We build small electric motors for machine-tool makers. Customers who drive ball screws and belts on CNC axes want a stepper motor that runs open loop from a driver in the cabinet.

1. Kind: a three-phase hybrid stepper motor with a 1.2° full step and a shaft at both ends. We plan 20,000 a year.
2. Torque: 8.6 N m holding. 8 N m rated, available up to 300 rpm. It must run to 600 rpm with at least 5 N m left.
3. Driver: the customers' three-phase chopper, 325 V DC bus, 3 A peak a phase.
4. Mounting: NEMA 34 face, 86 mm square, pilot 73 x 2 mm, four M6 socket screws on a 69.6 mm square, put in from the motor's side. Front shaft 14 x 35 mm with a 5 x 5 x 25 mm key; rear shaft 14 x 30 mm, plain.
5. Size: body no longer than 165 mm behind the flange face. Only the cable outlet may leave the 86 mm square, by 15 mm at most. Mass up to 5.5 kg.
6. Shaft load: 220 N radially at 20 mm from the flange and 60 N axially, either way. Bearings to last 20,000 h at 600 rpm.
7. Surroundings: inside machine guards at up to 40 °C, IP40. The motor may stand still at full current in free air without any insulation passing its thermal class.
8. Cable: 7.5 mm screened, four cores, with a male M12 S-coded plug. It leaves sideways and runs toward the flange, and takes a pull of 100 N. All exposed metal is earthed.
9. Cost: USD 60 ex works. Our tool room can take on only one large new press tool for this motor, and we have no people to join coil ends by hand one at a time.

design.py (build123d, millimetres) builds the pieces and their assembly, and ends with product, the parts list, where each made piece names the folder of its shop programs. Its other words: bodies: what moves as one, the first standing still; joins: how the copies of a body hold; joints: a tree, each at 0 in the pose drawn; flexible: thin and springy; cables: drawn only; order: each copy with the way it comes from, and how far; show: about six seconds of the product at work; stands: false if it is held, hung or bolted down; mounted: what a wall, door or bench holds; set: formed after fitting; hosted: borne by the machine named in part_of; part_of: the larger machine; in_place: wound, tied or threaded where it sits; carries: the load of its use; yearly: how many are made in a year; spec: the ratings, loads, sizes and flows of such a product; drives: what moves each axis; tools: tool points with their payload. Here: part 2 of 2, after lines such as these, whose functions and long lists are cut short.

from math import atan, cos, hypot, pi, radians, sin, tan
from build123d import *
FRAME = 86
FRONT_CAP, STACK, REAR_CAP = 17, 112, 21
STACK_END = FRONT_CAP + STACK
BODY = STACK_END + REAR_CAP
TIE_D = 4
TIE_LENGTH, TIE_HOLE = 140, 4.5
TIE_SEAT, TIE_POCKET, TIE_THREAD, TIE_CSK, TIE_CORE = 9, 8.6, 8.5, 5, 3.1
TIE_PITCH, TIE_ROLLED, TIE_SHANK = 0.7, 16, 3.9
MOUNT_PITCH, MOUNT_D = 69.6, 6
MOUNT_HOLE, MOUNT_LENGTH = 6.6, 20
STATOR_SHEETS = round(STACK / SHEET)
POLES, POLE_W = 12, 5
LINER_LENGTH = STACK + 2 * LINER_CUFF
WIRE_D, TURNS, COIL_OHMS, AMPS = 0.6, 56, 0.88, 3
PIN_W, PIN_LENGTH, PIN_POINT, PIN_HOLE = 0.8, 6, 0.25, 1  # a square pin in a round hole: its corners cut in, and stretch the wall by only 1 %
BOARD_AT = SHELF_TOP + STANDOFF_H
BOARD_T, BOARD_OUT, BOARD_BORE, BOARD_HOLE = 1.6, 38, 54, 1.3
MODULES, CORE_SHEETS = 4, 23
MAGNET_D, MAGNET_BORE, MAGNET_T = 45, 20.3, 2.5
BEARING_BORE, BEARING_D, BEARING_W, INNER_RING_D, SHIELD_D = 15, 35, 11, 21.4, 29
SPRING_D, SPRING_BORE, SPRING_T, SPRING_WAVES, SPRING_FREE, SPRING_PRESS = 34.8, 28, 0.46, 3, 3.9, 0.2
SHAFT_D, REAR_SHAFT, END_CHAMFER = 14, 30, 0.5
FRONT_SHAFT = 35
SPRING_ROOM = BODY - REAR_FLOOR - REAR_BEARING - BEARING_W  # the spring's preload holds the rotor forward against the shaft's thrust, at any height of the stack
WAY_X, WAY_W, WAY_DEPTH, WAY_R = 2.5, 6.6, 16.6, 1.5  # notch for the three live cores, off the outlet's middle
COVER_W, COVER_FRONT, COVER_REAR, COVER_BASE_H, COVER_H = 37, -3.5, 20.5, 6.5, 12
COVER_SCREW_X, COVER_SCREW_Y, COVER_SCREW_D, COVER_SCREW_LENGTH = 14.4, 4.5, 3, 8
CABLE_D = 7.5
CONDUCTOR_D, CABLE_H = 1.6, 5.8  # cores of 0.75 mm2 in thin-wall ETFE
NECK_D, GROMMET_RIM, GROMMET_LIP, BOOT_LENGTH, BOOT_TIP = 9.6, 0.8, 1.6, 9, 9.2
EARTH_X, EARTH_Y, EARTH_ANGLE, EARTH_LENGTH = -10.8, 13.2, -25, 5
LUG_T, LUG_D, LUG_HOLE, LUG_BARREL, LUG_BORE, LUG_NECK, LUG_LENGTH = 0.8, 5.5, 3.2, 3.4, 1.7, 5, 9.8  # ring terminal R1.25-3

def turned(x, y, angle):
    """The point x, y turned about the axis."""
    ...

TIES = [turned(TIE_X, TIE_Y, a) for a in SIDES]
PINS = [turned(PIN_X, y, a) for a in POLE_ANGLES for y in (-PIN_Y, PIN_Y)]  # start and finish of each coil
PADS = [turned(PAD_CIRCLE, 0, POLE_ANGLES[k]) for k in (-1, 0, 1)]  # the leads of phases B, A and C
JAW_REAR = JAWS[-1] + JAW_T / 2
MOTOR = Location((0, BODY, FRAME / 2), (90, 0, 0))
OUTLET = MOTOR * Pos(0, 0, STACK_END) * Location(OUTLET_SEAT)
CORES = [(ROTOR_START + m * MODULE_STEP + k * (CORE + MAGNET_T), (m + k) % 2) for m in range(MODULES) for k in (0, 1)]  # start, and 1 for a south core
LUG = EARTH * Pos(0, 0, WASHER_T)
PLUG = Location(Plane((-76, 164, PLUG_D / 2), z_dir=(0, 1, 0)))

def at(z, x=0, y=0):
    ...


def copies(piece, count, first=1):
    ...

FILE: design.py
def point(place, x=0, y=0, z=0):
    return [round(v, 2) for v in (place * Pos(x, y, z)).position]


def via(place, spot, way):
    """A point of a cable and its direction there."""
    return ["frame", point(place, *spot), [round(v, 3) for v in ((place * Pos(*way)).position - place.position).normalized()]]


def put(names, way, travel):
    return {"put": [names] if isinstance(names, str) else names, "from": way, "travel": travel}


def interlocked(sheets):
    return [[a, b, "crimp"] for a, b in zip(sheets, sheets[1:])]


def stacked(sheets):
    return [{"put": sheets[:1]}, *[put(sheet, REAR, 5) for sheet in sheets[1:]]]


FRONT, REAR, LEFT, TOP = [0, 1, 0], [0, -1, 0], [-1, 0, 0], [0, 0, 1]
STATOR = [*copies("Stator lamination", STATOR_SHEETS - 1), "Stator end lamination-1"]
CORE_STACKS = [[*copies("Rotor lamination", CORE_SHEETS - 1, 1 + k * (CORE_SHEETS - 1)), f"Rotor end lamination-{k + 1}"][::-1 if south else 1]
               for k, (_, south) in enumerate(CORES)]  # each from the front to the rear
BETWEEN_CORES = [f"Module spacer-{k // 2 + 1}" if k % 2 else f"Magnet-{k // 2 + 1}" for k in range(len(CORES) - 1)]
COILS, LINERS, TERMINALS = copies("Coil", POLES), copies("Slot liner", POLES), copies("Terminal pin", len(PINS))
JACKET_END = JAW_REAR + 1
SPREAD, SIDE_BY_SIDE = 1.6, CONDUCTOR_D + 0.2  # the four cores leave the jacket on a diamond, and the live ones pass the notch in a row
CORE_LEVEL, BEND_R = BOARD_AT + BOARD_T + CONDUCTOR_D / 2, 3 * CONDUCTOR_D
CABLE_BOW = [([-49, 72, 51], [-0.05, 1, 0.25]), ([-56, 104, 55], [-0.35, 1, -0.2]), ([-69, 132, 32], [-0.35, 0.6, -0.85])]
# Each live core: its colour, its place in the jacket, its way over the board, and the way in which it meets its pad
LIVE_CORES = [("blue", (0, -1), [((-35.3, 4.2), (0.1, 1)), ((-33.4, 12.2), (0.4, 1))], (1, 0.2)),
              ("red", (0, 1), [], (1, 0.6)),
              ("yellow", (1, 0), [((-35.3, -8.8), (0.15, -1))], (1, -0.35))]
# The earth core loops round the live ones and has the most slack, so that it would part last
EARTH_LOOP, EARTH_TURNS = (3, 12.1), [(180, 5.8, 0), (90, 4.8, -0.25), (0, 3, -0.15), (EARTH_ANGLE - 90, 2.2, 0)]  # its centre; bearing, height and fall along it
EARTH_BOW = [(Vector(*EARTH_LOOP, z) + turned(BEND_R, 0, a), (*turned(0, -1, a), fall)) for a, z, fall in EARTH_TURNS]

product = {
    "name": "Three-phase hybrid stepper motor 86H3P150, NEMA 34, double shaft",
    "yearly": 20000,
    "part_of": "CNC machine tool",
    "stands": False,
    "mounted": ["Front cap-1", *copies("Mounting screw", 4)],
    "pieces": {
        "Front cap": {"folder": "front_cap", "material": "aluminium A380", "finish": "black paint"},
        "Rear cap": {"folder": "rear_cap", "material": "aluminium A380", "finish": "black paint", "threads": [
            {"male": False, "d": TIE_D, "pitch": TIE_PITCH, "from": [x, y, REAR_CAP], "to": [x, y, REAR_CAP - TIE_THREAD]} for x, y in TIES]},
        # Honed and painted as one interlocked pack, which is counted to its height; each sheet lists these steps for itself
        "Stator lamination": {"folder": "stator_lamination", "material": "electrical steel M400-50A", "finish": "#38383a paint"},
        "Stator end lamination": {"folder": "stator_end_lamination", "material": "electrical steel M400-50A", "finish": "#38383a paint"},
        "Slot liner": {"folder": "slot_liner", "material": "PET", "finish": "#e8e4d0 plastic"},
        "End insulator": {"folder": "end_insulator", "material": "PA6-GF30 V0", "finish": "#f0ead8 plastic"},
        "Terminal insulator": {"folder": "terminal_insulator", "material": "PA6-GF30 V0", "finish": "#f0ead8 plastic", "set": True},
        "Terminal pin": {"bought": f"square coil former terminal pin {PIN_W} x {PIN_W} x {PIN_LENGTH}, tinned, 5 A", "material": "phosphor bronze", "finish": "tin", "grams": 0.03},
        # Only the wire is bought: the maker winds it on the pole and varnishes it. The turns are one body
        "Coil": {"bought": f"enamelled copper wire {WIRE_D} mm class F, winding of {TURNS} turns, {COIL_OHMS} ohm {AMPS} A", "material": "copper", "finish": "copper", "grams": 37},
        "Connection board": {"folder": "connection_board", "material": "FR4", "finish": "green plastic"},
        "Cover ring": {"folder": "cover_ring", "material": "PET", "finish": "#e8e4d0 plastic"},
        "Shaft": {"folder": "shaft", "material": "stainless steel 303", "finish": "stainless steel"},
        # Counted to the rotor's length within half a sheet, then ground and varnished on the shaft; each sheet lists the grinding for itself
        "Rotor lamination": {"folder": "rotor_lamination", "material": "electrical steel M400-50A", "finish": "steel"},
        "Rotor end lamination": {"folder": "rotor_end_lamination", "material": "electrical steel M400-50A", "finish": "steel"},
        # Made to order, and magnetised on the finished rotor, each the other way round from its neighbour
        "Magnet": {"bought": f"NdFeB ring magnet N35SH {MAGNET_D} x {MAGNET_BORE} x {MAGNET_T}, axial, 150 C", "material": "NdFeB", "finish": "nickel", "grams": 24},
        "Module spacer": {"folder": "module_spacer", "material": "aluminium 5052-H32", "finish": "aluminium"},
        "Bearing inner ring": {"bought": "BEARING 6202"},
        "Bearing outer ring": {"bought": "BEARING 6202"},
        "Wave spring": {"bought": f"bearing preload wave spring for a {BEARING_D} bore, gap type, strip 3.4 x {SPRING_T}, free height {SPRING_FREE}, 109 N at {SPRING_ROOM}",
                        "material": "spring steel", "finish": "blackened steel", "grams": 1.2, "flexible": True},
        "Key": {"bought": "parallel key DIN 6885 A 5x5x25", "material": "steel C45", "finish": "steel", "grams": 4.7},
        "Tie screw": {"folder": "tie_screw", "material": "cold-heading steel C10C", "finish": "zinc steel", "threads": [
            {"male": True, "d": TIE_D, "pitch": TIE_PITCH, "from": [0, 0, TIE_ROLLED - TIE_LENGTH], "to": [0, 0, -TIE_LENGTH]}]},
        "Label": {"folder": "label", "material": "PET", "finish": "#c3cfe0 plastic"},
        "Outlet gasket": {"folder": "outlet_gasket", "material": "rubber HNBR", "finish": "black rubber"},
        "Outlet cover": {"folder": "outlet_cover", "material": "PA6-GF30 V0", "finish": "black plastic"},
        "Cable saddle": {"folder": "cable_saddle", "material": "PA6-GF30 V0", "finish": "black plastic"},
        "Grommet": {"folder": "grommet", "material": "rubber HNBR", "finish": "black rubber"},
        "Cover screw": {"bought": f"ISO7045 M{COVER_SCREW_D}x{COVER_SCREW_LENGTH}", "finish": "blackened steel"},
        "Earth lug": {"bought": "crimp ring terminal R1.25-3, M3, 0.75 mm2, for the earth wire", "material": "copper", "finish": "tin", "grams": 0.5},
        "Earth washer": {"bought": "serrated lock washer DIN 6798 A 3.2", "material": "spring steel", "finish": "zinc steel", "grams": 0.06},
        "Earth screw": {"bought": f"ISO7045 M{COVER_SCREW_D}x{EARTH_LENGTH}", "finish": "zinc steel"},
        "Mounting screw": {"bought": f"ISO4762 M{MOUNT_D}x{MOUNT_LENGTH}", "finish": "blackened steel", "hosted": True},
        "Plug": {"bought": "M12 S-coded cable plug, male, screened, 3 poles and earth, 630 V 12 A, for cable of 6 to 8", "material": "PA6", "finish": "black plastic", "grams": 35},
    },
    "bodies": {
        "frame": ["Front cap-1"],
        "rotor": ["Shaft-1", "Key-1", *sum(CORE_STACKS, []), *BETWEEN_CORES, *copies("Bearing inner ring", 2)],
    },
    "joins": [
        *[join for pack in (STATOR, *CORE_STACKS) for join in interlocked(pack)],  # clinched in the die by their interlocks
        *[[sheet, "Shaft-1", "press"] for core in CORE_STACKS for sheet in core],
        *[[ring, sheet, "glue"] for ring, a, b in zip(BETWEEN_CORES, CORE_STACKS, CORE_STACKS[1:]) for sheet in (a[-1], b[0])],
        *[[ring, "Shaft-1", "press"] for ring in copies("Bearing inner ring", 2)],
        *[[pin, "Terminal insulator-1", "press"] for pin in TERMINALS],
        *[[pin, other, "solder"] for k, pin in enumerate(TERMINALS) for other in (COILS[k // 2], "Connection board-1")],
        ["Terminal insulator-1", "Connection board-1", "stake"],
        ["Key-1", "Shaft-1", "press"],
        # Medium thread-locking compound, which also seals the threads. The tie screws take 1 N m: the caps then grip the stack with 32 N m.
        *[[screw, "Rear cap-1", "glue"] for screw in copies("Tie screw", 4) + copies("Cover screw", 2)],
        ["Cover ring-1", "Rear cap-1", "glue"],
        ["Label-1", "Rear cap-1", "glue"],
    ],
    "joints": [{"name": "rotor", "type": "hinge", "on": "frame", "moves": "rotor", "at": point(MOTOR, z=BODY / 2), "axis": FRONT}],
    # Direct drive. 168 ampere-turns a pole against 0.9 mWb a magnet hold 9.5 N m in perfect iron, and 8.6 in punched sheets.
    # From a 325 V bus it gives the rated torque up to 360 rpm, 5.7 N m at 600 rpm and 3 at 1200.
    "drives": [{"joint": "rotor", "by": ["Coil-1", "Magnet-1"], "rated": 8, "peak": 8.6, "speed": 3600, "brake": False}],
    "tools": [{"on": "Shaft-1", "at": point(MOTOR, z=-20), "payload_kg": 22}],
    "carries": [{"on": ["Shaft-1"], "newtons": 220}],
    # One supply: the three phases of a chopper driver in the machine's cabinet, from a 325 V DC bus, 3 A a phase at the peak.
    # The driver takes step, direction and enable, and trips on a short or too much current; its fuse is in the cabinet, and the
    # machine's stop button cuts its bus. There is no brake, encoder, sensor or fan: the heat leaves by the stack and the flange.
    # Plug (12 A) > screened rubber cable 4 x 0.75 mm2 > grommet > jaws > red, blue and yellow cores > pads A, B and C on the board
    # > pins > four coils in series a phase (A: poles 1 4 7 10, B: 12 3 6 9, C: 2 5 8 11), 3.5 ohm > star point on the board.
    # The cover's screws close the jaws on the jacket from 7.5 to 6.3. They take the cable's pull of 100 N, and the cores lie slack.
    # The green and yellow core ends in the earth lug, on a serrated washer under a screw of its own; nothing live is bare in the outlet.
    # The earth runs on from the rear cap's bare seat into the end sheet, through the four interlocks of each sheet, and into the front
    # cap's bare seat: both ends of the pack are brushed free of the sheets' coating. The screen ends in the plug's shell.
    # The cable is some metres long, and is drawn only as far as it lies beside the motor
    "cables": [
        {"d": CABLE_D, "finish": "black rubber", "through": [
            via(OUTLET, (0, JACKET_END, CABLE_H), (0, -1, 0)), via(OUTLET, (0, COVER_FRONT - GROMMET_LIP - BOOT_LENGTH - 2, CABLE_H), (0, -1, 0)),
            *[["frame", *spot] for spot in CABLE_BOW], via(PLUG, (0, 0, 0), (0, 0, 1))]},
        *[{"d": CONDUCTOR_D, "finish": colour + " plastic", "through": [
            via(OUTLET, (x * SPREAD, JACKET_END, CABLE_H + z * SPREAD), (0, 1, 0)),
            via(OUTLET, (x * SPREAD + (WAY_X + (k - 1) * SIDE_BY_SIDE - x * SPREAD) / 6, CORE_LEVEL - BEND_R - 1, CABLE_H + z * SPREAD), (0.15, 1, 0)),
            *[via(OUTLET, (WAY_X + (k - 1) * SIDE_BY_SIDE, CORE_LEVEL, height), (0, 0, -1)) for height in (-1, -2.5)],
            *[via(at(STACK_END + CORE_LEVEL), (*spot, 0), (*way, 0)) for spot, way in (*bow, (PADS[k], last))]]}
          for k, (colour, (x, z), bow, last) in enumerate(LIVE_CORES)],
        {"d": CONDUCTOR_D, "finish": "#7fb52a plastic", "through": [
            via(OUTLET, (-SPREAD, JACKET_END, CABLE_H), (0, 1, 0)), *[via(OUTLET, *spot) for spot in EARTH_BOW],
            via(LUG, (LUG_LENGTH, 0, LUG_BARREL / 2 + 0.1), (-1, 0, 0))]},
    ],
    "order": [
        {"group": "terminals", "steps": [{"put": ["Terminal insulator-1"]}, put(TERMINALS, REAR, 10)]},
        {"group": "stator", "steps": [
            *stacked(STATOR),  # in the die; then honed and painted
            put("End insulator-1", FRONT, 20), put("@terminals", REAR, 20),
            *[put(liner, FRONT, LINER_LENGTH + 10) for liner in LINERS],  # through the front windows, up to their stops
            {"put": COILS, "in_place": "wound"},  # the winder wraps each end round its pin; the wraps are dipped in solder
            put("Connection board-1", REAR, 20)]},  # staked and soldered; the winding is varnished and baked; the live cores are soldered in
        *[{"group": f"core {k + 1}", "steps": stacked(core)} for k, core in enumerate(CORE_STACKS)],
        {"group": "rotor", "steps": [
            {"put": ["Shaft-1"]},
            *[put(name, REAR, BODY + REAR_SHAFT - z) for k, (z, _) in enumerate(CORES) for name in [f"@core {k + 1}", *BETWEEN_CORES[k:k + 1]]],  # then ground
            put(["Bearing inner ring-1", "Bearing outer ring-1"], FRONT, 60),
            put(["Bearing inner ring-2", "Bearing outer ring-2"], REAR, 55)]},
        {"group": "rear end", "steps": [{"put": ["Rear cap-1"]}, put("Cover ring-1", FRONT, 25), put("Wave spring-1", FRONT, 25)]},  # grease keeps the spring in its pocket
        {"put": ["Front cap-1"]},
        put("@stator", REAR, 30),
        # The fixture clamps the stack on the front cap and holds the shaft between centres, the lower one through the cap's shaft hole.
        # A film sleeve of 0.05 in the bore keeps the magnetised rotor off the teeth, and is drawn out when the bearing is home.
        put("@rotor", REAR, 185),
        put("@rear end", REAR, 60),  # its notch passes over the live cores
        put(copies("Tie screw", 4), FRONT, TIE_LENGTH + 10),
        put("Outlet gasket-1", LEFT, 15),
        put("Earth washer-1", LEFT, 15), put("Cable saddle-1", LEFT, 15), put("Earth lug-1", LEFT, 15), put("Earth screw-1", LEFT, 15),
        put("Grommet-1", LEFT, 15),  # on its cable, which is laid in the saddle
        put("Outlet cover-1", LEFT, 20), put(copies("Cover screw", 2), LEFT, 20),
        put("Label-1", REAR, 35),
        put("Key-1", TOP, 10),
        put("Plug-1", FRONT, 20),
        put(copies("Mounting screw", 4), REAR, 25),  # by the machine's builder, with 5 N m and thread-locking compound
    ],
    "show": [
        *[{"move": {"rotor": 30 * k}, "seconds": 0.4} for k in (1, 2, 3)],
        {"move": {"rotor": 1080}, "seconds": 2.8},
        {"move": {"rotor": 0}, "seconds": 2.4},
    ],
    "spec": {
        "grams": 5000,
        "size": [None, None, FRAME],
        "mates": [["Front cap-1", "NEMA 34"]],
        "volts": 325, "ip": 40,
        # The winding's heat raises the case by 50 K on a flange and 70 K in free air. The copper stands 8 K above the iron, and 17 K in
        # a phase that holds: 127 C at worst in a room at 40 C, for wire of class F and liners of class B.
        "watts": 65,  # the heat of the hot winding; running, it takes 400 more
        "loads": [{"on": "Shaft-1", "newtons": 220, "way": [0, 0, -1], "at": point(MOTOR, z=-20)}, {"on": "Shaft-1", "newtons": 60, "way": REAR, "at": point(MOTOR, z=-FRONT_SHAFT)},
                  {"joint": "rotor", "newton_metres": 8.6}],
    },
}
